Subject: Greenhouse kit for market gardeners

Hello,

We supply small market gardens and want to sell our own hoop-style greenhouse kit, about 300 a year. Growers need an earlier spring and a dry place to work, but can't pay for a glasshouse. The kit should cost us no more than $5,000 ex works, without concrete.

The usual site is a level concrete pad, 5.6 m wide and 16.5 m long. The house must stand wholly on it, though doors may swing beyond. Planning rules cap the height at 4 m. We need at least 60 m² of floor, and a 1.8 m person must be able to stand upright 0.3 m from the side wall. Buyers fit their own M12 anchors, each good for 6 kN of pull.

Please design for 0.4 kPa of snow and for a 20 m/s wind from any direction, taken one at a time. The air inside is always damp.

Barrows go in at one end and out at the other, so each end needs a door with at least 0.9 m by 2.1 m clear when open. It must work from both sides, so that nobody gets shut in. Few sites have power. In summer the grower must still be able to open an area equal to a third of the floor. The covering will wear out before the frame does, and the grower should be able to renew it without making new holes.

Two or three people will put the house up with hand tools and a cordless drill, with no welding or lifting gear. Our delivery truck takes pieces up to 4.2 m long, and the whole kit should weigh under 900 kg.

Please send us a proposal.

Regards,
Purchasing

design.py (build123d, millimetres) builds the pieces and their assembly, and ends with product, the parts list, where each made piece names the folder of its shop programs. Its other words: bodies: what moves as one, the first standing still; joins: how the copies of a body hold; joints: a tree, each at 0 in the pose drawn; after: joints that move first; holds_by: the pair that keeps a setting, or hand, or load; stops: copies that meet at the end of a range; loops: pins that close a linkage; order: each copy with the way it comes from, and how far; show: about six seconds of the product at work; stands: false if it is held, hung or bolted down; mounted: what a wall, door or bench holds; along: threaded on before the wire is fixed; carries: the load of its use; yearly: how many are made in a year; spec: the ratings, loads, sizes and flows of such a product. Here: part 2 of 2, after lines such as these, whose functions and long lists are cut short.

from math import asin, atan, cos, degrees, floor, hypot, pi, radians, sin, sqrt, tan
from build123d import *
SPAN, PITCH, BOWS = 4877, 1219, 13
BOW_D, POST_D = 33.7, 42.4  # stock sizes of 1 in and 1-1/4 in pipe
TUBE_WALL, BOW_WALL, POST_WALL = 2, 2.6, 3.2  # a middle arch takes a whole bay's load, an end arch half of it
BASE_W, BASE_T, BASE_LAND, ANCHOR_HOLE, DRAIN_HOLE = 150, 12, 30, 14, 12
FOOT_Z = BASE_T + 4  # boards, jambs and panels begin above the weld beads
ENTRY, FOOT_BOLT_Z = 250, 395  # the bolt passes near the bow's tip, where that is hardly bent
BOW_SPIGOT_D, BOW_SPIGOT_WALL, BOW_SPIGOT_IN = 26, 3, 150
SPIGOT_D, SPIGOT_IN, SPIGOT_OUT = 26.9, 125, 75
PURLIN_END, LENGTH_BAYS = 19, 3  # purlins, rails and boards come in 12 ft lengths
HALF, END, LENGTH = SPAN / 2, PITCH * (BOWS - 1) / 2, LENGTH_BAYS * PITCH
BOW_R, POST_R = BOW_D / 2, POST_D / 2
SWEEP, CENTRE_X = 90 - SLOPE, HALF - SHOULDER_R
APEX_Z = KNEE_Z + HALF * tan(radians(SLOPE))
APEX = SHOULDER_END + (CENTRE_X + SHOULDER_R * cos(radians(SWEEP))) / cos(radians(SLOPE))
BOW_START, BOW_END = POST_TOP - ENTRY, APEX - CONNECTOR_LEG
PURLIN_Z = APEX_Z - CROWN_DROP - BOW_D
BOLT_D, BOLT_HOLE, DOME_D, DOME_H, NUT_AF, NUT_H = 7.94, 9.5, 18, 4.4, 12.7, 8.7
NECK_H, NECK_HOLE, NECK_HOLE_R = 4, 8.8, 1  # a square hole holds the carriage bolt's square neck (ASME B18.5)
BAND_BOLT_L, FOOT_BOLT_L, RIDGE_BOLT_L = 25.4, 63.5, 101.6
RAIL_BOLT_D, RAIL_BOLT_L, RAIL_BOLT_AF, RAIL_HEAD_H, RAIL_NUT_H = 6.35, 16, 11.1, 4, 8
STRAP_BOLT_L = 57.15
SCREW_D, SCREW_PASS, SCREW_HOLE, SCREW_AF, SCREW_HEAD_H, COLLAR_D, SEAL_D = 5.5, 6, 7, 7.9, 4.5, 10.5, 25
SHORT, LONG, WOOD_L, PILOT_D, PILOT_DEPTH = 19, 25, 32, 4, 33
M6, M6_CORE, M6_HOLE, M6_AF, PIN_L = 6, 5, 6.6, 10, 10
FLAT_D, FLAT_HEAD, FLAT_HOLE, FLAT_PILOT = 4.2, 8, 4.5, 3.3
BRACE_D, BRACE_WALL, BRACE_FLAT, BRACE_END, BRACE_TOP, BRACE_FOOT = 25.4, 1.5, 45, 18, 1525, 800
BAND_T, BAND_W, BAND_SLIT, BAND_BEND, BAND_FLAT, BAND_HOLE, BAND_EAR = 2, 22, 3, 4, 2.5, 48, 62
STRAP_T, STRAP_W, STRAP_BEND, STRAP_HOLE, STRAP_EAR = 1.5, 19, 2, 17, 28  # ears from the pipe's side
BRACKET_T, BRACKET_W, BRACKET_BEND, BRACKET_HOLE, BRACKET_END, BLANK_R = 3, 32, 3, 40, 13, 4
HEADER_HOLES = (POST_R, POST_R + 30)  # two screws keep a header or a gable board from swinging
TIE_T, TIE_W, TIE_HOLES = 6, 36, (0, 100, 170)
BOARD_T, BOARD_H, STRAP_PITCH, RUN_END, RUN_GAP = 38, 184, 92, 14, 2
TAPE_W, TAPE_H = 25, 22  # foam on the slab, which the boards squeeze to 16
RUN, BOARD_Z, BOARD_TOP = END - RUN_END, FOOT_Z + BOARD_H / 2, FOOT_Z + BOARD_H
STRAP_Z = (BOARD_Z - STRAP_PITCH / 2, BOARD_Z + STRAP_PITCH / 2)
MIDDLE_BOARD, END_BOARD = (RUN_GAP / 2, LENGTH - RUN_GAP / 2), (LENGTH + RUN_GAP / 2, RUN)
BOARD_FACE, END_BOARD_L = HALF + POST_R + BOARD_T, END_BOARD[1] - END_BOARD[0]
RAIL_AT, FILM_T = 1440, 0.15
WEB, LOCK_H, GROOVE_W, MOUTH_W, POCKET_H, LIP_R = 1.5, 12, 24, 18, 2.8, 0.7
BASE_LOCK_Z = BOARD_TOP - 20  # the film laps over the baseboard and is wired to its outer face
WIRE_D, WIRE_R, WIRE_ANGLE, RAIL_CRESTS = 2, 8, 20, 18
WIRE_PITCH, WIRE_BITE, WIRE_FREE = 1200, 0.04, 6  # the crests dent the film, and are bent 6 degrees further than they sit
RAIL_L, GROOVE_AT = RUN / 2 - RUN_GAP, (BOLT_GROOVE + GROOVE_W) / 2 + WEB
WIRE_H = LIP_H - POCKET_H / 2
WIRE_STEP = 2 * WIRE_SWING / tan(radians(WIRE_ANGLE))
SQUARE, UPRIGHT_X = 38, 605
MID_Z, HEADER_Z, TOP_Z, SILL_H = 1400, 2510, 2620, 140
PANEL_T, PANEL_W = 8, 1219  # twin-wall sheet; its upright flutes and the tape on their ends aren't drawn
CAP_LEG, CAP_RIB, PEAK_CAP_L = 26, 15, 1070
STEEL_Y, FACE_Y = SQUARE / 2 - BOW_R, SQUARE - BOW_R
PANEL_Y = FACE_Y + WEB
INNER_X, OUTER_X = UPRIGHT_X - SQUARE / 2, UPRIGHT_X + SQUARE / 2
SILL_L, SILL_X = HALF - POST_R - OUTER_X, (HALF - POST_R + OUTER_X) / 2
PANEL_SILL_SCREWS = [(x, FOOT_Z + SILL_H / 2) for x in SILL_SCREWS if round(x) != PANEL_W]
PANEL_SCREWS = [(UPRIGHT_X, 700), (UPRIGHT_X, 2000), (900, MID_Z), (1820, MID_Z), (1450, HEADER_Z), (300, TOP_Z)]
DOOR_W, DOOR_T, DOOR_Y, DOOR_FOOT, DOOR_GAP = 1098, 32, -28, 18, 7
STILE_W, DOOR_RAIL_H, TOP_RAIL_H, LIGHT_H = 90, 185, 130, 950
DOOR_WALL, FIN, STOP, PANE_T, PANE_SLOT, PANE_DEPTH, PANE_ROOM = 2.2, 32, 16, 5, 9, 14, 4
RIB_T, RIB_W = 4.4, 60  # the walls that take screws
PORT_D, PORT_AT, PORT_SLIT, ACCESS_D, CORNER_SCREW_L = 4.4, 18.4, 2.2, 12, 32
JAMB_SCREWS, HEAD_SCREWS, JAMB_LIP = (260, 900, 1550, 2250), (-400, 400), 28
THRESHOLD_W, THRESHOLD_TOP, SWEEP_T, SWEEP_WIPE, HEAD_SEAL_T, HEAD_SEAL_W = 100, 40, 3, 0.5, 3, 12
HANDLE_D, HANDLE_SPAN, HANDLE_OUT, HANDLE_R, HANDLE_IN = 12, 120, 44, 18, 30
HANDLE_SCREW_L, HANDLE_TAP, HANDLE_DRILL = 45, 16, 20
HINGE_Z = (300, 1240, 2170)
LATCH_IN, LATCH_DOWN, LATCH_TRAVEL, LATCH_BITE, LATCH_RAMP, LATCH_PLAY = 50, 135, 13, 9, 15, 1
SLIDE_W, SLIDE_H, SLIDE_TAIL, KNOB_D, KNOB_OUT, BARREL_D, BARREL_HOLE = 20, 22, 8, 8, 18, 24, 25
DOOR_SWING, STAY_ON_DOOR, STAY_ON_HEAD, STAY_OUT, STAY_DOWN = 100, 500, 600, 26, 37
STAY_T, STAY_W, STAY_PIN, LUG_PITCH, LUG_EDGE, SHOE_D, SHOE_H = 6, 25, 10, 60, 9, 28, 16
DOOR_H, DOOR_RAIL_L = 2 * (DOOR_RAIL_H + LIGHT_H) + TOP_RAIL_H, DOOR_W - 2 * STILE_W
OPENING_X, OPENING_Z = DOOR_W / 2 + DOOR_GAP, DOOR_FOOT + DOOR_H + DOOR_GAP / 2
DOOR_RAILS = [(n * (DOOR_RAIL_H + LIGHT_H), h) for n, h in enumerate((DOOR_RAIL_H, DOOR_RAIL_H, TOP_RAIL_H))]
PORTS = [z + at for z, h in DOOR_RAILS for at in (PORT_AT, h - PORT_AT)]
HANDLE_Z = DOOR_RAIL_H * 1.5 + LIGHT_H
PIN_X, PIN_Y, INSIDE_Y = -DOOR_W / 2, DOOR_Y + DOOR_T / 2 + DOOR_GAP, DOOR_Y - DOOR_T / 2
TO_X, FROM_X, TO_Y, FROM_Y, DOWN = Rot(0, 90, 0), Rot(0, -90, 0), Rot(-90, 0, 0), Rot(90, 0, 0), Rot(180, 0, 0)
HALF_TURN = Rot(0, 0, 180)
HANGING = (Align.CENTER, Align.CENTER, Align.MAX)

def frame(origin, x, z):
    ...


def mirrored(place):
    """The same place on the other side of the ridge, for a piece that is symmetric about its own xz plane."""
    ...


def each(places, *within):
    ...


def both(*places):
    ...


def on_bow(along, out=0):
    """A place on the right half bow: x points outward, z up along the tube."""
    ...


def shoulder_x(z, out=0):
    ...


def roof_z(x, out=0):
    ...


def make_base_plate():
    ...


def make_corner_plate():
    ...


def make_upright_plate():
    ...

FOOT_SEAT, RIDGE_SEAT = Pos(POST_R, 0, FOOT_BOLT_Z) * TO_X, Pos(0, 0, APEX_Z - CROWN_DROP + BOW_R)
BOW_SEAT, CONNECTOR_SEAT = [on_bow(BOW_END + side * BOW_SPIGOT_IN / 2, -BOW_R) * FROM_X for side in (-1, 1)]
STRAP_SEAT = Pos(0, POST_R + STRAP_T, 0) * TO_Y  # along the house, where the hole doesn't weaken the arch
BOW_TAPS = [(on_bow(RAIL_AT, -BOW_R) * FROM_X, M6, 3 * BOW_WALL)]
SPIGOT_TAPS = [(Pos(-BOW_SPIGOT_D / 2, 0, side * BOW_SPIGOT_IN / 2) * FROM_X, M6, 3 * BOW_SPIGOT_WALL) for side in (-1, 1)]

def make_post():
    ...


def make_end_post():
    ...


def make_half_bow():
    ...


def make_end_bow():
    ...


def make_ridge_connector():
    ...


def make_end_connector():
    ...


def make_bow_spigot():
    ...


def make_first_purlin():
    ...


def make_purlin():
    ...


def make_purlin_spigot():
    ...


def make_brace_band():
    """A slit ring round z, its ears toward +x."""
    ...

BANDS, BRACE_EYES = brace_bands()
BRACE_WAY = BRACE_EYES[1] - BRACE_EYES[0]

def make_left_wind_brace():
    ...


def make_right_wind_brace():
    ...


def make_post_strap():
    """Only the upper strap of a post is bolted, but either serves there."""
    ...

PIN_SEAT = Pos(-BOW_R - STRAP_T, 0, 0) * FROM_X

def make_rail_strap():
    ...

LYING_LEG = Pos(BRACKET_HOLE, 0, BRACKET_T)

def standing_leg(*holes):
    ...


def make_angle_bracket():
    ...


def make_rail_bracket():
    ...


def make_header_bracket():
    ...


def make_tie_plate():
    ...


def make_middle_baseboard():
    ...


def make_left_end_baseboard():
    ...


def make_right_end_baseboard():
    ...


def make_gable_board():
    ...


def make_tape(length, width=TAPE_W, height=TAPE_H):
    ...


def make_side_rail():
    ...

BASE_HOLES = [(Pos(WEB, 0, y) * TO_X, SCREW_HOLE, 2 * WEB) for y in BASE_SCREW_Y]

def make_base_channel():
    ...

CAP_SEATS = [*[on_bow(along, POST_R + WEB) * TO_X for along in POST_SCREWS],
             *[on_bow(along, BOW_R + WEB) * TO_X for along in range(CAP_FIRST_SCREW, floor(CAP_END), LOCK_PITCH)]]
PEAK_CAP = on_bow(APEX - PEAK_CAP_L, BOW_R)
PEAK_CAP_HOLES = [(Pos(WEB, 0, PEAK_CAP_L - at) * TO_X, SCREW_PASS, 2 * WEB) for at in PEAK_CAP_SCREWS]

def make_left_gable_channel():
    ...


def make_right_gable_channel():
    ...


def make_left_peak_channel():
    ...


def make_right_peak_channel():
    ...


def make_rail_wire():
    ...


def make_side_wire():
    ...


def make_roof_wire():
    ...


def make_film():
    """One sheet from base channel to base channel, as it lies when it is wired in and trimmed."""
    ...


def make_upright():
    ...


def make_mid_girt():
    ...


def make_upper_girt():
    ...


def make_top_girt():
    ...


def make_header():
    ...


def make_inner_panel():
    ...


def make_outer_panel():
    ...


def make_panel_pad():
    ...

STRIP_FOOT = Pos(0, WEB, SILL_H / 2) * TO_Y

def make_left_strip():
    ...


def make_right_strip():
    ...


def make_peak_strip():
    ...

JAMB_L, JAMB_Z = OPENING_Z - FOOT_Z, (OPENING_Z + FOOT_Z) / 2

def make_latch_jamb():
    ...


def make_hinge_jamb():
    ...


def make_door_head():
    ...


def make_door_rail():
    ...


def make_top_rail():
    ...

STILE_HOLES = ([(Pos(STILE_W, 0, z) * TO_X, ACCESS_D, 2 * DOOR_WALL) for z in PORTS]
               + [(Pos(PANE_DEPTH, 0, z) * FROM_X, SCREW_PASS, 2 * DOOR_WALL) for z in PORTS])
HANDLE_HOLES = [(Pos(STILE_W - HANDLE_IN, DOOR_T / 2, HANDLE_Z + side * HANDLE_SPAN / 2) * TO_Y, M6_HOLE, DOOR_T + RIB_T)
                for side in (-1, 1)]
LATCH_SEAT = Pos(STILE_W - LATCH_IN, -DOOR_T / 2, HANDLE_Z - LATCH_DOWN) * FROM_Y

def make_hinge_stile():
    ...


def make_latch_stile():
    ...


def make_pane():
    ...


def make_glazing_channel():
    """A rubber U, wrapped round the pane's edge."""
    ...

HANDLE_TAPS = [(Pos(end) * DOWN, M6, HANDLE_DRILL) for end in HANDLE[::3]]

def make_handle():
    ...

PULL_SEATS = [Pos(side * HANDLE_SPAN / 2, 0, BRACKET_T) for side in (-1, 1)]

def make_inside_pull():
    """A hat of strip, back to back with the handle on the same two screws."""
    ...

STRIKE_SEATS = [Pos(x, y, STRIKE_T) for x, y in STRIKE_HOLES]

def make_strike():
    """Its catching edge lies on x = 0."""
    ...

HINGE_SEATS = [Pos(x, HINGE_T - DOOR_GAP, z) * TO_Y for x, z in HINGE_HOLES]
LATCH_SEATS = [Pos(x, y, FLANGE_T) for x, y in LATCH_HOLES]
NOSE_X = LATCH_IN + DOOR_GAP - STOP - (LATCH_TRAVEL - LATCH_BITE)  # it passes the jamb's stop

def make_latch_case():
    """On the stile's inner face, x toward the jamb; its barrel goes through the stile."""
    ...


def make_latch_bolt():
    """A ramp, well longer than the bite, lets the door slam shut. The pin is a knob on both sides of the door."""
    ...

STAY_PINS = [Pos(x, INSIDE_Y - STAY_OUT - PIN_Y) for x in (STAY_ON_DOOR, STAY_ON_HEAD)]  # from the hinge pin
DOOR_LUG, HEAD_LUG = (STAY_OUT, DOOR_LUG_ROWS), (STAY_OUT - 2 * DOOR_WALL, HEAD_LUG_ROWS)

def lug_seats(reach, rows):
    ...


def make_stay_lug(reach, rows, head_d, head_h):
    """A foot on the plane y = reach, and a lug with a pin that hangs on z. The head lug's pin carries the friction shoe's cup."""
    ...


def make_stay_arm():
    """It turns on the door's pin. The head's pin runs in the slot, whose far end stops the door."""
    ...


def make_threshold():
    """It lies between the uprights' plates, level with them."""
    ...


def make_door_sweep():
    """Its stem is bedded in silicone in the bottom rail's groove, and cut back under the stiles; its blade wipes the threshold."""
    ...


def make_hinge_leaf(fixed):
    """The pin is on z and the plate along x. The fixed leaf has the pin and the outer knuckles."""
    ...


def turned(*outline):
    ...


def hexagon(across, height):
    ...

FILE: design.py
def make_carriage_bolt(length):
    with BuildPart() as bolt:
        with BuildSketch(Plane.XZ):
            with BuildLine():
                Polyline((0, DOME_H), (0, -length), (BOLT_D / 2, -length), (BOLT_D / 2, 0), (DOME_D / 2, 0))
                TangentArc((0, DOME_H), (DOME_D / 2, 0), tangent=(1, 0))
            make_face()
        revolve(axis=Axis.Z)
        Box(BOLT_D, BOLT_D, NECK_H, align=HANGING)
    return bolt.part

def make_nut(d, across, height):
    with BuildPart() as nut:
        add(hexagon(across, height))
        Hole(d / 2)
    return nut.part


def make_hex_bolt(length, d=RAIL_BOLT_D, across=RAIL_BOLT_AF):
    with BuildPart() as bolt:
        add(hexagon(across, RAIL_HEAD_H))
        Cylinder(d / 2, length, align=HANGING)
    return bolt.part


def make_hex_screw(length, collar=COLLAR_D):
    # A sealing washer, steel on rubber, is drawn as a wider collar
    r = SCREW_D / 2
    with BuildPart() as screw:
        add(turned((0, 1), (0, -length), (r, r - length), (r, 0), (collar / 2, 0), (collar / 2, 1)))
        add(hexagon(SCREW_AF, SCREW_HEAD_H))
    return screw.part


def make_countersunk_screw(d, length):
    return turned((0, 0), (0, -length), (d / 2, 1.2 * d - length), (d / 2, (d - FLAT_HEAD) / 2), (FLAT_HEAD / 2, 0))


def make_pan_screw(d, length, head_d, head_h, point=0):
    return turned((0, head_h), (0, -length), (d / 2, point - length), (d / 2, 0), (head_d / 2, 0), (head_d / 2, head_h / 2),
                  (head_d / 3, head_h))


# ---------------------------------------------------------------- where the copies stand
def gables(*places):
    return each([HALF_TURN * Pos(0, END, 0), Pos(0, END, 0)], *places)


def corners(*places):
    return gables(*both(*places))


def sides(*places):
    return each([Pos(), HALF_TURN], *places)


ARCHES = [Pos(0, n * PITCH - END, 0) * Rot(0, 0, 180 * (n * PITCH > END)) for n in range(BOWS)]
MIDDLE_ARCHES, END_ARCHES = ARCHES[1:-1], ARCHES[::BOWS - 1]
RIDGE = [Pos(0, y - END, PURLIN_Z) for y in range(0, BOWS * PITCH - LENGTH, LENGTH)]
BOARDS = [sides(Pos(HALF + POST_R, side * sum(board) / 2, 0)) for board in (MIDDLE_BOARD, END_BOARD) for side in (-1, 1)]
BASE_LOCK = Pos(BOARD_FACE, 0, BASE_LOCK_Z)
BASE_CHANNELS = [board * Pos(BOARD_T, 0, BASE_LOCK_Z) * TO_Y for pair in BOARDS for board in pair]
RAIL = on_bow(RAIL_AT, BOW_R)
RAILS = sides(*[Pos(0, n * RUN / 4, 0) * RAIL for n in (-3, -1, 1, 3)])
POST_STRAPS = each(MIDDLE_ARCHES, *both(*[on_bow(z) for z in STRAP_Z]))
UPPER_STRAPS = each(MIDDLE_ARCHES, *both(on_bow(STRAP_Z[1])))
RAIL_STRAPS = each(MIDDLE_ARCHES, *both(on_bow(RAIL_AT)))
RAIL_EARS = each(RAIL_STRAPS, *[Pos(BOW_R, side * (BOW_R + STRAP_HOLE), 0) * FROM_X * Rot(0, 0, 90) for side in (-1, 1)])
RAIL_BRACKETS = corners(RAIL * frame((0, -BOW_R, 0), (0, -1, 0), (-1, 0, 0)))
BRACE = frame(BRACE_EYES[0], Plane(BANDS[0]).y_dir, BRACE_WAY)
BOARD_BRACKETS = corners(*[frame((HALF + POST_R, -POST_R, z), (0, -1, 0), (-1, 0, 0)) for z in STRAP_Z])
SILL_BRACKETS = corners(*[frame((SILL_X - way * SILL_L / 2, STEEL_Y, FOOT_Z + SILL_H), (way, 0, 0), (0, 0, 1)) for way in (-1, 1)])
GIRT_BRACKETS, HEADER_BRACKETS = [
    corners(*[frame((UPRIGHT_X + way * SQUARE / 2, STEEL_Y, z + up * SQUARE / 2), (way, 0, 0), (0, 0, up)) for z, up in heights])
    for way, heights in ((1, ((MID_Z, -1), (HEADER_Z, -1), (TOP_Z, 1))), (-1, ((HEADER_Z, 1), (TOP_Z, 1))))]
TIES = corners(frame((UPRIGHT_X, -BOW_R, roof_z(UPRIGHT_X)), (0, 0, -1), (0, -1, 0)),
               *[frame((shoulder_x(z), -BOW_R, z), (-1, 0, 0), (0, -1, 0)) for z in (MID_Z, HEADER_Z, TOP_Z)])
ON_STEEL, ON_SILL = [corners(*[Pos(x, FACE_Y, z) * TO_Y for x, z in holes]) for holes in (PANEL_SCREWS, PANEL_SILL_SCREWS)]
JAMBS = [Pos(0, 0, JAMB_Z) * Rot(0, turn, 0) * Pos(OPENING_X, 0, 0) for turn in (0, 180)]
HEAD = Pos(0, 0, OPENING_Z) * FROM_X
FIN_SEATS = [[Pos(x, -BOW_R - RIB_T, z) * FROM_Y for x in across for z in heights]
             for across, heights in (([UPRIGHT_X], JAMB_SCREWS), ([-UPRIGHT_X], JAMB_SCREWS), (HEAD_SCREWS, [HEADER_Z]))]
LEAF = Pos(0, DOOR_Y, DOOR_FOOT)
STILES = [LEAF * turn * Pos(DOOR_RAIL_L / 2, 0, 0) for turn in (Pos(), HALF_TURN)]
LIGHTS = gables(*[LEAF * Pos(0, 0, z + h + LIGHT_H / 2) for z, h in DOOR_RAILS[:2]])
TOP_RAIL = LEAF * Pos(0, 0, DOOR_RAILS[2][0]) * FROM_X
OUTER_GRIP, INNER_GRIP = [STILES[0] * frame((STILE_W - HANDLE_IN, out * DOOR_T / 2, HANDLE_Z), (0, 0, 1), (0, out, 0)) for out in (1, -1)]
LATCH = STILES[0] * LATCH_SEAT
STRIKE = LATCH * Pos(NOSE_X - LATCH_BITE, 0, DOOR_WALL)
PINS = [Pos(PIN_X, PIN_Y, z) for z in HINGE_Z]
STAY, STAY_SLIDE = [Pos(PIN_X, PIN_Y, DOOR_FOOT + DOOR_H - STAY_DOWN) * pin for pin in STAY_PINS]
FIXED_LEAVES = each(PINS, frame((0, 0, 0), (0, 1, 0), (0, 0, -1)))


def holes_for(piece, seats, d=FLAT_PILOT):
    """The holes, in a door section that stands at piece, for the screws on these seats."""
    return [(piece.inverse() * seat, d, STAY_T + RIB_T + 2) for seat in seats]


# The door's sections are drilled for all its hardware, so that it hangs true without marking out.
LATCH_JAMB_HOLES = holes_for(JAMBS[0], FIN_SEATS[0], SCREW_HOLE) + holes_for(JAMBS[0], each([STRIKE], *STRIKE_SEATS))
HINGE_JAMB_HOLES = holes_for(JAMBS[1], FIN_SEATS[1], SCREW_HOLE) + holes_for(JAMBS[1], each(FIXED_LEAVES, *HINGE_SEATS))
HEAD_HOLES = holes_for(HEAD, FIN_SEATS[2], SCREW_HOLE) + holes_for(HEAD, each([STAY_SLIDE], *lug_seats(*HEAD_LUG)), PORT_D)
TOP_RAIL_HOLES = holes_for(TOP_RAIL, each([STAY], *lug_seats(*DOOR_LUG)), PORT_D)
HINGE_STILE_HOLES = STILE_HOLES + holes_for(STILES[1], each(PINS, *HINGE_SEATS))
LATCH_STILE_HOLES = [*STILE_HOLES, *HANDLE_HOLES, (LATCH_SEAT, BARREL_HOLE, DOOR_T + RIB_T),
                     *holes_for(STILES[0], each([LATCH], *LATCH_SEATS))]

PLACES = {
    "Base plate": each(MIDDLE_ARCHES, *both(Pos(HALF, 0, 0))),
    "Corner plate": gables(Pos(HALF, 0, 0), Pos(-HALF, 0, 0) * Rot(0, 0, 90)),
    "Upright plate": gables(Pos(UPRIGHT_X, STEEL_Y, 0) * Rot(0, 0, 90), Pos(-UPRIGHT_X, STEEL_Y, BASE_T) * Rot(0, 0, 90) * DOWN),
    "Post": each(MIDDLE_ARCHES, *both(Pos(HALF, 0, 0))),
    "End post": corners(Pos(HALF, 0, 0)),
    "Half bow": each(MIDDLE_ARCHES, *both(Pos())),
    "End bow": each(END_ARCHES, *both(Pos())),
    "Ridge connector": MIDDLE_ARCHES,
    "End connector": END_ARCHES,

    "Bow spigot": [place for arches, wall in ((MIDDLE_ARCHES, BOW_WALL), (END_ARCHES, TUBE_WALL))  # drawn to the screws' side
                   for place in each(arches, *both(on_bow(BOW_END, wall - (BOW_D - BOW_SPIGOT_D) / 2)))],
    "Peak screw": each(ARCHES, *both(BOW_SEAT, CONNECTOR_SEAT)),
    "Foot bolt": each(ARCHES, *both(on_bow(FOOT_BOLT_Z, POST_R) * TO_X)),
    "Foot nut": each(ARCHES, *both(on_bow(FOOT_BOLT_Z, -POST_R) * FROM_X)),
    "First purlin": RIDGE[:1],
    "Purlin": RIDGE[1:],
    "Purlin spigot": each(RIDGE[1:], Pos(0, 0, TUBE_WALL - (BOW_D - SPIGOT_D) / 2)),
    "Spigot screw": each(RIDGE[1:], Pos(0, PURLIN_END + SPIGOT_IN / 2, -BOW_R) * DOWN),
    "Ridge bolt": each(ARCHES, RIDGE_SEAT),
    "Ridge nut": each(ARCHES, Pos(0, 0, PURLIN_Z - BOW_R) * DOWN),
    "Brace band": corners(*BANDS),
    "Left wind brace": gables(BRACE),
    "Right wind brace": gables(mirrored(BRACE)),
    "Band bolt": corners(*each(BANDS, Pos(BAND_HOLE, -BAND_SLIT / 2 - BAND_T, 0) * FROM_Y)),
    "Band nut": corners(*each(BANDS, Pos(BAND_HOLE, BAND_SLIT / 2 + BAND_T + 2 * BRACE_WALL, 0) * TO_Y)),
    "Band screw": corners(*each(BANDS, Pos(0, BOW_R + BAND_T, 0) * TO_Y)),
    "Side tape": sides(Pos(BOARD_FACE - TAPE_W / 2, 0, 0)),
    "Gable tape": corners(Pos((HALF + UPRIGHT_X) / 2, STEEL_Y, 0) * Rot(0, 0, 90)),
    "Middle baseboard": BOARDS[0] + BOARDS[1],
    "Left end baseboard": BOARDS[2],
    "Right end baseboard": BOARDS[3],
    "Post strap": POST_STRAPS,
    "Board screw": each(POST_STRAPS, *[Pos(POST_R - STRAP_T, side * (POST_R + STRAP_HOLE), 0) * FROM_X for side in (-1, 1)])
    + each(BOARD_BRACKETS + SILL_BRACKETS, LYING_LEG),
    "Strap bolt": each(UPPER_STRAPS, STRAP_SEAT),
    "Strap nut": each(UPPER_STRAPS, HALF_TURN * STRAP_SEAT),
    "Strap screw": each(RAIL_STRAPS, PIN_SEAT),
    "Base channel": BASE_CHANNELS,
    "Base screw": each(BASE_CHANNELS, *[seat for seat, d, depth in BASE_HOLES]),
    "Side rail": RAILS,
    "Rail strap": RAIL_STRAPS,
    "Rail bracket": RAIL_BRACKETS,
    "Rail bolt": each(RAIL_EARS + each(RAIL_BRACKETS, Pos(BRACKET_HOLE, 0, 0)), Pos(0, 0, -WEB) * DOWN),
    "Rail nut": each(RAIL_EARS, Pos(0, 0, STRAP_T)) + each(RAIL_BRACKETS, LYING_LEG),
    "Upright": corners(Pos(UPRIGHT_X, STEEL_Y, BASE_T)),
    "Gable board": gables(*[Pos(side * SILL_X, STEEL_Y, FOOT_Z) for side in (-1, 1)]),
    "Mid girt": corners(Pos(OUTER_X, STEEL_Y, MID_Z) * TO_X),
    "Upper girt": corners(Pos(OUTER_X, STEEL_Y, HEADER_Z) * TO_X),
    "Top girt": corners(Pos(OUTER_X, STEEL_Y, TOP_Z) * TO_X),
    "Header": gables(*[Pos(-INNER_X, STEEL_Y, z) * TO_X for z in (HEADER_Z, TOP_Z)]),
    "Angle bracket": BOARD_BRACKETS + GIRT_BRACKETS,
    "Header bracket": SILL_BRACKETS + HEADER_BRACKETS,
    "Bracket screw": each(BOARD_BRACKETS + GIRT_BRACKETS, *standing_leg(POST_R))
    + each(SILL_BRACKETS + HEADER_BRACKETS, *standing_leg(*HEADER_HOLES)) + each(GIRT_BRACKETS + HEADER_BRACKETS, LYING_LEG),
    "Tie plate": TIES,
    "Tie screw": each(TIES, *[Pos(x, 0, TIE_T) for x in TIE_HOLES]) + each(RAIL_BRACKETS, *standing_leg(BOW_R)),
    "Latch jamb": gables(JAMBS[0]),
    "Hinge jamb": gables(JAMBS[1]),
    "Door head": gables(HEAD),
    "Jamb screw": gables(*sum(FIN_SEATS, [])),
    "Head seal": gables(HEAD * Pos(HEAD_SEAL_W / 2 - STOP, INSIDE_Y - DOOR_WALL, 0) * TO_Y),
    "Threshold": gables(Pos(0, DOOR_Y, 0)),
    "Panel pad": ON_STEEL + ON_SILL,
    "Inner panel": corners(Pos(0, PANEL_Y + PANEL_T / 2, 0)),
    "Outer panel": corners(Pos(0, PANEL_Y + PANEL_T / 2, 0)),
    "Panel screw": each(ON_STEEL, Pos(0, 0, WEB + PANEL_T)),
    "Panel wood screw": each(ON_SILL, Pos(0, 0, WEB + PANEL_T)),
    "Peak strip": gables(Pos(0, FACE_Y, OPENING_Z)),
    "Left strip": gables(Pos(PANEL_W, FACE_Y, FOOT_Z)),
    "Right strip": gables(Pos(-PANEL_W, FACE_Y, FOOT_Z)),
    "Strip screw": corners(*[Pos(PANEL_W, PANEL_Y, z) * TO_Y for z in (MID_Z, TOP_Z)])
    + gables(*[Pos(0, PANEL_Y, z) * TO_Y for z in (HEADER_Z, TOP_Z)]),
    "Strip wood screw": corners(Pos(PANEL_W, FACE_Y, FOOT_Z) * STRIP_FOOT),
    "Left gable channel": gables(Pos()),
    "Right gable channel": gables(HALF_TURN),
    "Left peak channel": gables(PEAK_CAP),
    "Right peak channel": gables(HALF_TURN * PEAK_CAP),
    "Channel screw": corners(*CAP_SEATS, *[PEAK_CAP * seat for seat, d, depth in PEAK_CAP_HOLES]),
    "Film": [Pos()],
    "Rail wire": each(each(RAILS, Pos(0, 0, GROOVE_AT) * TO_Y) + BASE_CHANNELS, *[Pos(WIRE_H, 0, n * WIRE_PITCH) for n in (-1, 0, 1)])
    + corners(PEAK_CAP * Pos(WIRE_H, 0, PEAK_CAP_L - (RAIL_CRESTS + 1) * WIRE_STEP / 2)),
    "Side wire": corners(Pos()),
    "Roof wire": corners(Pos()),
    "Latch stile": gables(STILES[0]),
    "Hinge stile": gables(STILES[1]),
    "Door rail": gables(*[LEAF * Pos(0, 0, z) * FROM_X for z, _ in DOOR_RAILS[:2]]),
    "Top rail": gables(TOP_RAIL),
    "Door sweep": gables(LEAF),
    "Pane": LIGHTS,
    "Glazing channel": LIGHTS,
    "Corner screw": gables(*each(STILES, *[Pos(PANE_DEPTH + DOOR_WALL, 0, z) * TO_X for z in PORTS])),
    "Handle": gables(OUTER_GRIP),
    "Inside pull": gables(INNER_GRIP),
    "Handle screw, thread lock": gables(*each([INNER_GRIP], *PULL_SEATS)),
    "Latch case": gables(LATCH),
    "Latch bolt": gables(LATCH),
    "Latch screw": gables(*each([LATCH], *LATCH_SEATS)),
    "Strike": gables(STRIKE),
    "Strike screw": gables(*each([STRIKE], *STRIKE_SEATS)),
    "Stay door lug": gables(STAY),
    "Stay arm": gables(STAY),
    "Stay head lug": gables(STAY_SLIDE),
    "Door lug screw": gables(*each([STAY], *lug_seats(*DOOR_LUG))),
    "Head lug screw": gables(*each([STAY_SLIDE], *lug_seats(*HEAD_LUG))),
    "Hinge jamb leaf": gables(*FIXED_LEAVES),
    "Hinge door leaf": gables(*PINS),
    "Jamb leaf screw": gables(*each(FIXED_LEAVES, *HINGE_SEATS)),
    "Door leaf screw": gables(*each(PINS, *HINGE_SEATS)),
}


def placed(name, piece):
    return [place * piece for place in PLACES[name]]


if __name__ == "__main__":
    short_screw, long_screw, wood_screw = make_hex_screw(SHORT), make_hex_screw(LONG), make_hex_screw(WOOD_L)
    nut, small_nut = make_nut(BOLT_D, NUT_AF, NUT_H), make_nut(RAIL_BOLT_D, RAIL_BOLT_AF, RAIL_NUT_H)
    flat_screw, lug_screw = make_countersunk_screw(FLAT_D, SHORT), make_pan_screw(SCREW_D, SHORT, COLLAR_D, SCREW_HEAD_H, 4.4)
    pin_screw = make_hex_bolt(PIN_L, M6, M6_AF)
    assembly = Compound(children=[
        *placed("Base plate", make_base_plate()),  # Base plate
        *placed("Corner plate", make_corner_plate()),  # Corner plate
        *placed("Upright plate", make_upright_plate()),  # Upright plate
        *placed("Post", make_post()),  # Post
        *placed("End post", make_end_post()),  # End post
        *placed("Half bow", make_half_bow()),  # Half bow
        *placed("End bow", make_end_bow()),  # End bow
        *placed("Ridge connector", make_ridge_connector()),  # Ridge connector
        *placed("End connector", make_end_connector()),  # End connector
        *placed("Bow spigot", make_bow_spigot()),  # Bow spigot
        *placed("Peak screw", pin_screw),  # Peak screw
        *placed("Foot bolt", make_carriage_bolt(FOOT_BOLT_L)),  # Foot bolt
        *placed("Foot nut", nut),  # Foot nut
        *placed("First purlin", make_first_purlin()),  # First purlin
        *placed("Purlin", make_purlin()),  # Purlin
        *placed("Purlin spigot", make_purlin_spigot()),  # Purlin spigot
        *placed("Spigot screw", short_screw),  # Spigot screw
        *placed("Ridge bolt", make_carriage_bolt(RIDGE_BOLT_L)),  # Ridge bolt
        *placed("Ridge nut", nut),  # Ridge nut
        *placed("Brace band", make_brace_band()),  # Brace band
        *placed("Left wind brace", make_left_wind_brace()),  # Left wind brace
        *placed("Right wind brace", make_right_wind_brace()),  # Right wind brace
        *placed("Band bolt", make_carriage_bolt(BAND_BOLT_L)),  # Band bolt
        *placed("Band nut", nut),  # Band nut
        *placed("Band screw", short_screw),  # Band screw
        *placed("Side tape", make_tape(2 * RUN)),  # Side tape
        *placed("Gable tape", make_tape(HALF - UPRIGHT_X - 2 * (BASE_W - BASE_LAND))),  # Gable tape
        *placed("Middle baseboard", make_middle_baseboard()),  # Middle baseboard
        *placed("Left end baseboard", make_left_end_baseboard()),  # Left end baseboard
        *placed("Right end baseboard", make_right_end_baseboard()),  # Right end baseboard
        *placed("Post strap", make_post_strap()),  # Post strap
        *placed("Board screw", wood_screw),  # Board screw
        *placed("Strap bolt", make_hex_bolt(STRAP_BOLT_L)),  # Strap bolt
        *placed("Strap nut", small_nut),  # Strap nut
        *placed("Strap screw", pin_screw),  # Strap screw
        *placed("Base channel", make_base_channel()),  # Base channel
        *placed("Base screw", wood_screw),  # Base screw
        *placed("Side rail", make_side_rail()),  # Side rail
        *placed("Rail strap", make_rail_strap()),  # Rail strap
        *placed("Rail bracket", make_rail_bracket()),  # Rail bracket
        *placed("Rail bolt", make_hex_bolt(RAIL_BOLT_L)),  # Rail bolt
        *placed("Rail nut", small_nut),  # Rail nut
        *placed("Upright", make_upright()),  # Upright
        *placed("Gable board", make_gable_board()),  # Gable board
        *placed("Mid girt", make_mid_girt()),  # Mid girt
        *placed("Upper girt", make_upper_girt()),  # Upper girt
        *placed("Top girt", make_top_girt()),  # Top girt
        *placed("Header", make_header()),  # Header
        *placed("Angle bracket", make_angle_bracket()),  # Angle bracket
        *placed("Header bracket", make_header_bracket()),  # Header bracket
        *placed("Bracket screw", short_screw),  # Bracket screw
        *placed("Tie plate", make_tie_plate()),  # Tie plate
        *placed("Tie screw", long_screw),  # Tie screw
        *placed("Latch jamb", make_latch_jamb()),  # Latch jamb
        *placed("Hinge jamb", make_hinge_jamb()),  # Hinge jamb
        *placed("Door head", make_door_head()),  # Door head
        *placed("Jamb screw", long_screw),  # Jamb screw
        *placed("Head seal", make_tape(2 * (OPENING_X - STOP), HEAD_SEAL_W, HEAD_SEAL_T)),  # Head seal
        *placed("Threshold", make_threshold()),  # Threshold
        *placed("Panel pad", make_panel_pad()),  # Panel pad
        *placed("Inner panel", make_inner_panel()),  # Inner panel
        *placed("Outer panel", make_outer_panel()),  # Outer panel
        *placed("Panel screw", make_hex_screw(LONG, SEAL_D)),  # Panel screw
        *placed("Panel wood screw", make_hex_screw(WOOD_L, SEAL_D)),  # Panel wood screw
        *placed("Peak strip", make_peak_strip()),  # Peak strip
        *placed("Left strip", make_left_strip()),  # Left strip
        *placed("Right strip", make_right_strip()),  # Right strip
        *placed("Strip screw", short_screw),  # Strip screw
        *placed("Strip wood screw", wood_screw),  # Strip wood screw
        *placed("Left gable channel", make_left_gable_channel()),  # Left gable channel
        *placed("Right gable channel", make_right_gable_channel()),  # Right gable channel
        *placed("Left peak channel", make_left_peak_channel()),  # Left peak channel
        *placed("Right peak channel", make_right_peak_channel()),  # Right peak channel
        *placed("Channel screw", short_screw),  # Channel screw
        *placed("Film", make_film()),  # Film
        *placed("Rail wire", make_rail_wire()),  # Rail wire
        *placed("Side wire", make_side_wire()),  # Side wire
        *placed("Roof wire", make_roof_wire()),  # Roof wire
        *placed("Latch stile", make_latch_stile()),  # Latch stile
        *placed("Hinge stile", make_hinge_stile()),  # Hinge stile
        *placed("Door rail", make_door_rail()),  # Door rail
        *placed("Top rail", make_top_rail()),  # Top rail

        *placed("Door sweep", make_door_sweep()),  # Door sweep
        *placed("Pane", make_pane()),  # Pane
        *placed("Glazing channel", make_glazing_channel()),  # Glazing channel
        *placed("Corner screw", make_pan_screw(SCREW_D, CORNER_SCREW_L, COLLAR_D, SCREW_HEAD_H, 4.4)),  # Corner screw
        *placed("Handle", make_handle()),  # Handle
        *placed("Inside pull", make_inside_pull()),  # Inside pull
        *placed("Handle screw, thread lock", make_pan_screw(M6, HANDLE_SCREW_L, COLLAR_D, 3.3)),  # Handle screw, thread lock
        *placed("Latch case", make_latch_case()),  # Latch case
        *placed("Latch bolt", make_latch_bolt()),  # Latch bolt
        *placed("Latch screw", flat_screw),  # Latch screw
        *placed("Strike", make_strike()),  # Strike
        *placed("Strike screw", flat_screw),  # Strike screw
        *placed("Stay door lug", make_stay_lug(*DOOR_LUG, 2 * STAY_PIN, STAY_T / 2)),  # Stay door lug
        *placed("Stay arm", make_stay_arm()),  # Stay arm
        *placed("Stay head lug", make_stay_lug(*HEAD_LUG, SHOE_D, SHOE_H)),  # Stay head lug
        *placed("Door lug screw", lug_screw),  # Door lug screw
        *placed("Head lug screw", lug_screw),  # Head lug screw
        *placed("Hinge jamb leaf", make_hinge_leaf(True)),  # Hinge jamb leaf
        *placed("Hinge door leaf", make_hinge_leaf(False)),  # Hinge door leaf
        *placed("Jamb leaf screw", flat_screw),  # Jamb leaf screw
        *placed("Door leaf screw", flat_screw),  # Door leaf screw
    ])


# ---------------------------------------------------------------- the product
def copies(*names, where=lambda at: True):
    return [f"{name}-{n}" for name in names for n, place in enumerate(PLACES[name], 1) if where(place.position)]


def put(*names, way=(0, 0, 1), travel=40, where=lambda at: True):
    """The steps that bring these pieces in along a way of their own; those that come alike share a step."""
    steps = {}
    for name in names:
        for n, place in enumerate(PLACES[name], 1):
            if where(place.position):
                heading = (place * Pos(way)).position - place.position
                steps.setdefault(tuple(round(v, 5) + 0 for v in heading.normalized()), []).append(f"{name}-{n}")
    return [{"put": batch, "from": list(heading), "travel": travel} for heading, batch in steps.items()]


def group(name, steps, way, travel):
    return [{"group": name, "steps": steps}, {"put": ["@" + name], "from": list(way), "travel": travel}]


def arch_steps(n, y):
    def here(at):
        return abs(at.Y - y) < PITCH / 2
    bands = [{"put": [band], "along": tube} for band, tube in BANDED if tube in copies(*HALF_BOWS, where=here)]
    steps = (put("Ridge connector", "End connector", where=here) + put("Bow spigot", way=(0, 0, -1), travel=BOW_SPIGOT_IN + 10, where=here)
             + put(*HALF_BOWS, way=tuple(-Plane(on_bow(APEX)).z_dir), travel=BOW_SPIGOT_IN + 10, where=here)
             + put("Peak screw", where=here) + bands)
    return group(f"arch {n}", steps, (0, 0, 1), ENTRY + 10)


def rail_steps(n, rail):
    def here(at):
        return at.X * rail.position.X > 0 and abs(at.Y - rail.position.Y) < RAIL_L / 2
    bolts = {"put": copies("Rail bolt", where=here), "from": [0, 1, 0], "travel": RAIL_L}
    return group(f"rail {n}", [{"put": [f"Side rail-{n}"]}, bolts], Plane(rail).x_dir, 40)


def purlin_steps(n):
    steps = [{"put": [f"Purlin-{n}"]}, {"put": [f"Purlin spigot-{n}"], "from": [0, -1, 0], "travel": SPIGOT_IN + 10},
             {"put": [f"Spigot screw-{n}"], "from": [0, 0, -1], "travel": 40}]
    return group(f"purlin {n}", steps, (0, 1, 0), SPIGOT_OUT + 10)


def door_steps(n, out):
    def here(at):
        return at.Y * out > 0
    panes = [step for pane, seal in zip(copies("Pane", where=here), copies("Glazing channel", where=here))
             for step in group("glazed " + pane, [{"put": [pane]}, {"put": [seal], "in_place": "wound"}], (-out, 0, 0), DOOR_W)]
    steps = (put("Latch stile", where=here) + put("Door rail", "Top rail", where=here) + panes
             + put("Hinge stile", way=(1, 0, 0), where=here) + put("Corner screw", travel=STILE_W + 20, where=here)
             + put("Door sweep", way=(0, 0, -1), where=here)
             + put("Handle", where=here) + put("Inside pull", where=here) + put("Handle screw, thread lock", travel=60, where=here)
             + [{"put": [f"Latch case-{n}", f"Latch bolt-{n}"], "from": [0, -out, 0], "travel": 2 * DOOR_T}]
             + put("Latch screw", where=here))
    return group(f"door leaf {n}", steps, (0, out, 0), 150)


def nearest(at, names):
    """The copy of those names on the same side and nearest along the house."""
    return min((abs(p.position.Y - at.Y), copy) for name in names for p, copy in zip(PLACES[name], copies(name))
               if Plane(p).x_dir.X * at.X > 0)[1]


def low(at):
    return at.Z < TOP_Z - SQUARE


def high(at):
    return not low(at)


def made(material, finish, *names, **more):
    return {name: {"folder": name.lower().replace(" ", "_"), "material": material, "finish": finish, **more} for name in names}


def bought(what, *names, material="bolt steel 23MnB4", finish="zinc steel", **more):
    return {name: {"bought": what, "material": material, "finish": finish, **more} for name in names}


def thread(d, pitch, length, start=0):
    return [{"male": length > 0, "d": d, "pitch": pitch, "from": [0, 0, -start], "to": [0, 0, -length]}]


def tapped(holes, depth):
    return [{"male": False, "d": M6, "pitch": 1, "from": list(seat.position), "to": list((seat * Pos(0, 0, -depth)).position)}
            for seat, *_ in holes]


HALF_BOWS = ("Half bow", "End bow")
BANDED = [(band, nearest(place.position, HALF_BOWS)) for band, place in zip(copies("Brace band"), PLACES["Brace band"])]
PLATES = ("Base plate", "Corner plate", "Upright plate")
FOOTED = [(tube, plate) for name in ("Post", "End post", "Upright") for tube, place in zip(copies(name), PLACES[name])
          for plate in copies(*PLATES, where=lambda at: (at - place.position).length < BASE_LAND)]
WIRED = zip(copies("Rail wire", "Side wire", "Roof wire"),
            [channel for channel in copies("Side rail", "Base channel") for _ in range(LENGTH_BAYS)]
            + [f"{hand} {kind} channel-{n}" for kind in ("peak", "gable", "gable") for n in (1, 2) for hand in ("Left", "Right")])
DOORS = [(1, "front door", -1), (2, "back door", 1)]
LEAF_PIECES = ("Latch stile", "Hinge stile", "Door rail", "Top rail", "Pane", "Glazing channel", "Corner screw", "Door sweep",
               "Handle", "Inside pull", "Handle screw, thread lock", "Latch case", "Latch screw", "Stay door lug", "Door lug screw",
               "Hinge door leaf", "Door leaf screw")
STAINLESS = {"material": "stainless steel 304", "finish": "stainless steel"}
TWIN_WALL = {"material": "PC", "finish": "#55707a clear plastic"}
HARD = {"material": "case-hardening steel 16MnCr5"}
OUTWARD, SLOPING = (1, 0, 0), (cos(radians(SWEEP / 2)), 0, sin(radians(SWEEP / 2)))

product = {
    "name": "Gothic-arch hoop greenhouse, 16 x 48 ft",
    "yearly": 300,
    "pieces": {
        **made("structural steel S355", "zinc steel", "Post", "End post", "End bow", "Ridge connector", "End connector", "First purlin",
               "Purlin", "Purlin spigot", "Upright", "Mid girt", "Upper girt", "Top girt", "Header", *PLATES, "Tie plate"),
        **made("structural steel S355", "zinc steel", "Half bow", threads=tapped(BOW_TAPS, BOW_WALL)),
        **made("structural steel S355", "zinc steel", "Bow spigot", threads=tapped(SPIGOT_TAPS, BOW_SPIGOT_WALL)),
        **made("galvanised steel DX51D", "zinc steel", "Left wind brace", "Right wind brace", "Brace band", "Post strap", "Rail strap",
               "Rail bracket", "Angle bracket", "Header bracket", "Inside pull"),
        **made("cedar", "#a2565c paint", "Middle baseboard", "Left end baseboard", "Right end baseboard"),
        **made("cedar", "#4a5250 paint", "Gable board"),
        **made("aluminium 6063-T6", "#a2565c paint", "Base channel"),
        **made("aluminium 6063-T6", "white paint", "Side rail", "Left gable channel", "Right gable channel", "Left peak channel",
               "Right peak channel", "Peak strip", "Left strip", "Right strip", "Latch stile", "Hinge stile", "Door rail", "Top rail"),
        **made("aluminium 6063-T6", "aluminium", "Latch jamb", "Hinge jamb", "Door head"),
        **made("stainless spring steel 301", "stainless steel", "Rail wire", "Side wire", "Roof wire", flexible=True),
        **made("acrylic", "clear", "Pane"),
        **made("rubber EPDM", "black rubber", "Panel pad"),
        **made("mild steel S235", "#343c8c paint", "Handle", threads=tapped(HANDLE_TAPS, HANDLE_TAP)),
        **made("stainless steel 304", "stainless steel", "Strike"),
        **bought("greenhouse film, 6 mil, UV-stabilised, 32 x 50 ft", "Film", material="LDPE", finish="#9aa6a0 clear plastic",
                 flexible=True),
        # The sheets weigh 1.5 kg/m2; they are sawn to the arch and the doorway, and drilled, as they are fitted
        **bought("twin-wall polycarbonate sheet 8 mm, 4 x 12 ft", "Inner panel", **TWIN_WALL, grams=3600),
        **bought("twin-wall polycarbonate sheet 8 mm, 4 x 10 ft", "Outer panel", **TWIN_WALL, grams=4300),
        **bought("soft foam sealing tape 12 x 3, self-adhesive", "Head seal", material="foam", finish="dark grey rubber"),
        **bought("rubber door sweep for a 9 mm groove", "Door sweep", material="rubber EPDM", finish="grey rubber"),
        **bought("aluminium saddle threshold 4 x 1/2 in", "Threshold", material="aluminium 6063-T6", finish="aluminium", grams=1000),
        **bought("soft foam sealing tape 25 x 22, self-adhesive", "Side tape", "Gable tape", material="foam", finish="dark grey rubber"),
        **bought("carriage bolt 5/16-18 x 1", "Band bolt", threads=thread(BOLT_D, 1.41, BAND_BOLT_L, NECK_H)),
        **bought("carriage bolt 5/16-18 x 2-1/2", "Foot bolt", threads=thread(BOLT_D, 1.41, FOOT_BOLT_L, NECK_H)),
        **bought("carriage bolt 5/16-18 x 4", "Ridge bolt", threads=thread(BOLT_D, 1.41, RIDGE_BOLT_L, NECK_H)),
        **bought("nylon-insert lock nut 5/16-18", "Foot nut", "Ridge nut", "Band nut", threads=thread(BOLT_D, 1.41, -NUT_H)),
        **bought("hex bolt 1/4-20 x 5/8", "Rail bolt", threads=thread(RAIL_BOLT_D, 1.27, RAIL_BOLT_L)),
        **bought("hex bolt 1/4-20 x 2-1/4", "Strap bolt", threads=thread(RAIL_BOLT_D, 1.27, STRAP_BOLT_L)),
        **bought("nylon-insert lock nut 1/4-20", "Rail nut", "Strap nut", threads=thread(RAIL_BOLT_D, 1.27, -RAIL_NUT_H)),
        **bought("hex screw M6 x 10 with locking patch", "Peak screw", "Strap screw", threads=thread(M6, 1, PIN_L)),
        **bought("self-drilling hex screw No. 12 x 1", "Tie screw", "Jamb screw", **HARD, threads=thread(SCREW_D, -1.8, LONG)),
        **bought("self-drilling hex screw No. 12 x 3/4", "Spigot screw", "Bracket screw", "Strip screw", "Channel screw", "Band screw",
                 **HARD, threads=thread(SCREW_D, -1.8, SHORT)),
        **bought("self-drilling hex screw No. 12 x 1 with 1 in sealing washer", "Panel screw", **HARD, threads=thread(SCREW_D, -1.8, LONG)),
        **bought("hex wood screw No. 12 x 1-1/4", "Board screw", "Base screw", "Strip wood screw", **STAINLESS,
                 threads=thread(SCREW_D, -2.3, WOOD_L)),
        **bought("hex wood screw No. 12 x 1-1/4 with 1 in sealing washer", "Panel wood screw", **STAINLESS,
                 threads=thread(SCREW_D, -2.3, WOOD_L)),
        **bought("countersunk thread-cutting screw No. 8 x 3/4", "Latch screw", "Strike screw", "Jamb leaf screw", "Door leaf screw",
                 **STAINLESS, threads=thread(FLAT_D, -1.4, SHORT, 2)),
        **bought(f"TAPPING {SCREW_D}x{SHORT}", "Door lug screw", "Head lug screw", **STAINLESS),
        **bought(f"TAPPING {SCREW_D}x{CORNER_SCREW_L}", "Corner screw", **STAINLESS),
        **bought(f"ISO7380 M{M6}x{HANDLE_SCREW_L}", "Handle screw, thread lock", **STAINLESS),
        **bought("wrap-around glazing channel for 5 mm panes", "Glazing channel", material="rubber EPDM", finish="grey rubber"),
        **bought("stainless surface hinge 100 mm", "Hinge jamb leaf", "Hinge door leaf", **STAINLESS),
        # The latch's spring lies in its case, and the stay's sprung friction shoe in its cup; they aren't drawn
        **bought("spring slam latch with a knob on each side, 13 mm throw, 15 N", "Latch case", "Latch bolt", **STAINLESS),
        **bought("overhead friction stay 850 mm with stop, 80 N", "Stay door lug", "Stay arm", "Stay head lug", **STAINLESS),
    },
    "bodies": {"house": [],
               **{door: copies(*LEAF_PIECES, where=lambda at: at.Y * out > 0) for n, door, out in DOORS},
               **{door + " bolt": [f"Latch bolt-{n}"] for n, door, out in DOORS},
               **{door + " arm": [f"Stay arm-{n}"] for n, door, out in DOORS}},
    "joins": [*[[tube, plate, "weld"] for tube, plate in FOOTED],  # MIG fillets, made before galvanising
              *[[band, tube, "clamp"] for band, tube in BANDED],  # drawn shut by its bolt, then pinned by a screw
              *[[f"Head seal-{n}", f"Door head-{n}", "glue"] for n, door, out in DOORS],
              *[[f"Door sweep-{n}", f"Door rail-{2 * n - 1}", "glue"] for n, door, out in DOORS],
              # A wire springs under the lips and bears on the film, not on the channel itself
              *[[wire, channel, "snap"] for wire, channel in WIRED]],
    "joints": [joint for n, door, out in DOORS for joint in (
        {"name": door, "type": "hinge", "on": "house", "moves": door, "at": list(gables(PINS[0])[n - 1].position),
         "axis": [0, 0, 1], "range": [0, DOOR_SWING], "after": {door + " latch": LATCH_TRAVEL},
         "holds_by": [f"Latch bolt-{n}", f"Strike-{n}"]},
        {"name": door + " latch", "type": "slide", "on": door, "moves": door + " bolt",
         "at": list(PLACES["Latch bolt"][n - 1].position), "axis": [-out, 0, 0], "range": [0, LATCH_TRAVEL]},
        # The arm has no range of its own: it turns only as far as the loop leads it
        {"name": door + " stay", "type": "hinge", "on": door, "moves": door + " arm",
         "at": list(PLACES["Stay arm"][n - 1].position), "axis": [0, 0, 1]})],
    "loops": [{"between": [door + " arm", "house"], "type": "slot", "at": list(PLACES["Stay head lug"][n - 1].position),
               "axis": [0, 0, 1], "along": [out, 0, 0]} for n, door, out in DOORS],
    "stops": [stop for n, door, out in DOORS for stop in (
        {"joint": door, "at": 0, "between": [f"Latch stile-{n}", f"Latch jamb-{n}"]},
        {"joint": door, "at": DOOR_SWING, "between": [f"Stay arm-{n}", f"Stay head lug-{n}"]})],
    "order": [
        # Plates come welded to their posts and uprights, and are shimmed level and anchored before the arches go up
        {"put": copies(*PLATES)}, *put("Post", "End post", "Upright"),
        *[step for n, arch in enumerate(ARCHES, 1) for step in arch_steps(n, arch.position.Y)],
        *put("Foot bolt", travel=70), *put("Foot nut"),
        *put("First purlin", way=(0, 0, -1)), *[step for n in (1, 2, 3) for step in purlin_steps(n)],
        *put("Ridge bolt", travel=110), *put("Ridge nut"),
        *put("Left wind brace", "Right wind brace", way=(1, 0, 0)), *put("Band bolt", travel=70), *put("Band nut", "Band screw"),
        *put("Side tape", way=OUTWARD), *put("Gable tape"), *put("Threshold"),
        *put("Middle baseboard", "Left end baseboard", "Right end baseboard", way=OUTWARD),
        *put("Post strap", way=(-1, 0, 0), travel=50),
        *put("Gable board", way=(0, 1, 0), travel=50),
        *put("Mid girt", "Upper girt", "Header", way=(0, 1, 0), travel=50, where=low),
        *put("Angle bracket", "Header bracket", way=(1, 0, 1), where=low), *put("Bracket screw", travel=25, where=low),
        *put("Board screw", travel=150), *put("Strap bolt", travel=70), *put("Strap nut"),
        *put("Base channel", way=OUTWARD), *put("Base screw"),
        *put("Top girt", "Header", way=(0, 1, 0), travel=50, where=high),
        *put("Angle bracket", "Header bracket", way=(1, 0, 1), where=high), *put("Bracket screw", travel=25, where=high),
        *put("Tie plate"), *put("Rail bracket", way=(1, 0, 0), travel=10), *put("Tie screw", travel=25),
        *[step for n, rail in enumerate(PLACES["Side rail"], 1) for step in rail_steps(n, rail)],
        *put("Rail strap", way=(-1, 0, 0), travel=150), *put("Rail nut", travel=20), *put("Strap screw", travel=150),
        *put("Latch jamb", "Hinge jamb", way=(0, -1, 0), travel=90), *put("Door head", way=(0, -1, 0), travel=80),
        *put("Jamb screw"), *put("Head seal"),
        # The pads stick to the frame by their adhesive backs until the panels clamp them
        *put("Panel pad"), *put("Peak strip", way=(0, 1, 0)), *put("Inner panel", way=OUTWARD),
        *put("Left strip", way=OUTWARD), *put("Right strip", way=(-1, 0, 0)), *put("Outer panel", way=OUTWARD),
        *put("Strip screw", "Strip wood screw"), *put("Panel screw", "Panel wood screw"),
        *put("Left peak channel", "Right peak channel", way=OUTWARD, travel=60),
        *put("Left gable channel", "Right gable channel", way=SLOPING, travel=60), *put("Channel screw"),
        # The film is pulled over from one side, and each wire is worked in crest by crest
        *put("Film", travel=APEX_Z), *put("Rail wire", "Side wire", way=OUTWARD), *put("Roof wire", way=SLOPING),
        *[step for n, door, out in DOORS for step in door_steps(n, out)],
        *[{"put": [f"Hinge jamb leaf-{k}", f"Hinge door leaf-{k}"], "from": [0, 1 if k > len(PINS) else -1, 0], "travel": 50}
          for k in range(1, 2 * len(PINS) + 1)],
        *put("Jamb leaf screw", "Door leaf screw", travel=20), *put("Strike", way=OUTWARD, travel=20), *put("Strike screw"),
        *[{"put": [f"Stay door lug-{n}", f"Stay arm-{n}", f"Stay head lug-{n}"], "from": [0, -out, 0], "travel": 40}
          for n, door, out in DOORS],
        *put("Door lug screw", "Head lug screw"),
    ],
    "show": [{"move": {"front door latch": LATCH_TRAVEL, "back door latch": LATCH_TRAVEL}, "seconds": 0.5},
             {"move": {"front door": DOOR_SWING}, "seconds": 1.5}, {"move": {"back door": DOOR_SWING}, "seconds": 1.5},
             {"move": {"front door": 0, "back door": 0}, "seconds": 2},
             {"move": {"front door latch": 0, "back door latch": 0}, "seconds": 0.5}],
    # The film hands each arch its bay's load: 0.48 kPa (10 psf) of snow, or a side wind of 0.3 kPa
    "carries": [{"on": ["Half bow-11", "Half bow-12"], "newtons": 2850},
                {"on": ["Half bow-11", "Half bow-12"], "newtons": 1260, "way": [1, 0, 0]}],
    "spec": {"size": [2 * (BOARD_FACE + LOCK_H), None, None], "use": "outdoor, wet"},
    "stands": False,
    # The buyer's anchors hold plates and thresholds, and the tape sticks to the concrete; concrete and anchors aren't drawn
    "mounted": copies(*PLATES, "Threshold", "Side tape", "Gable tape"),
}
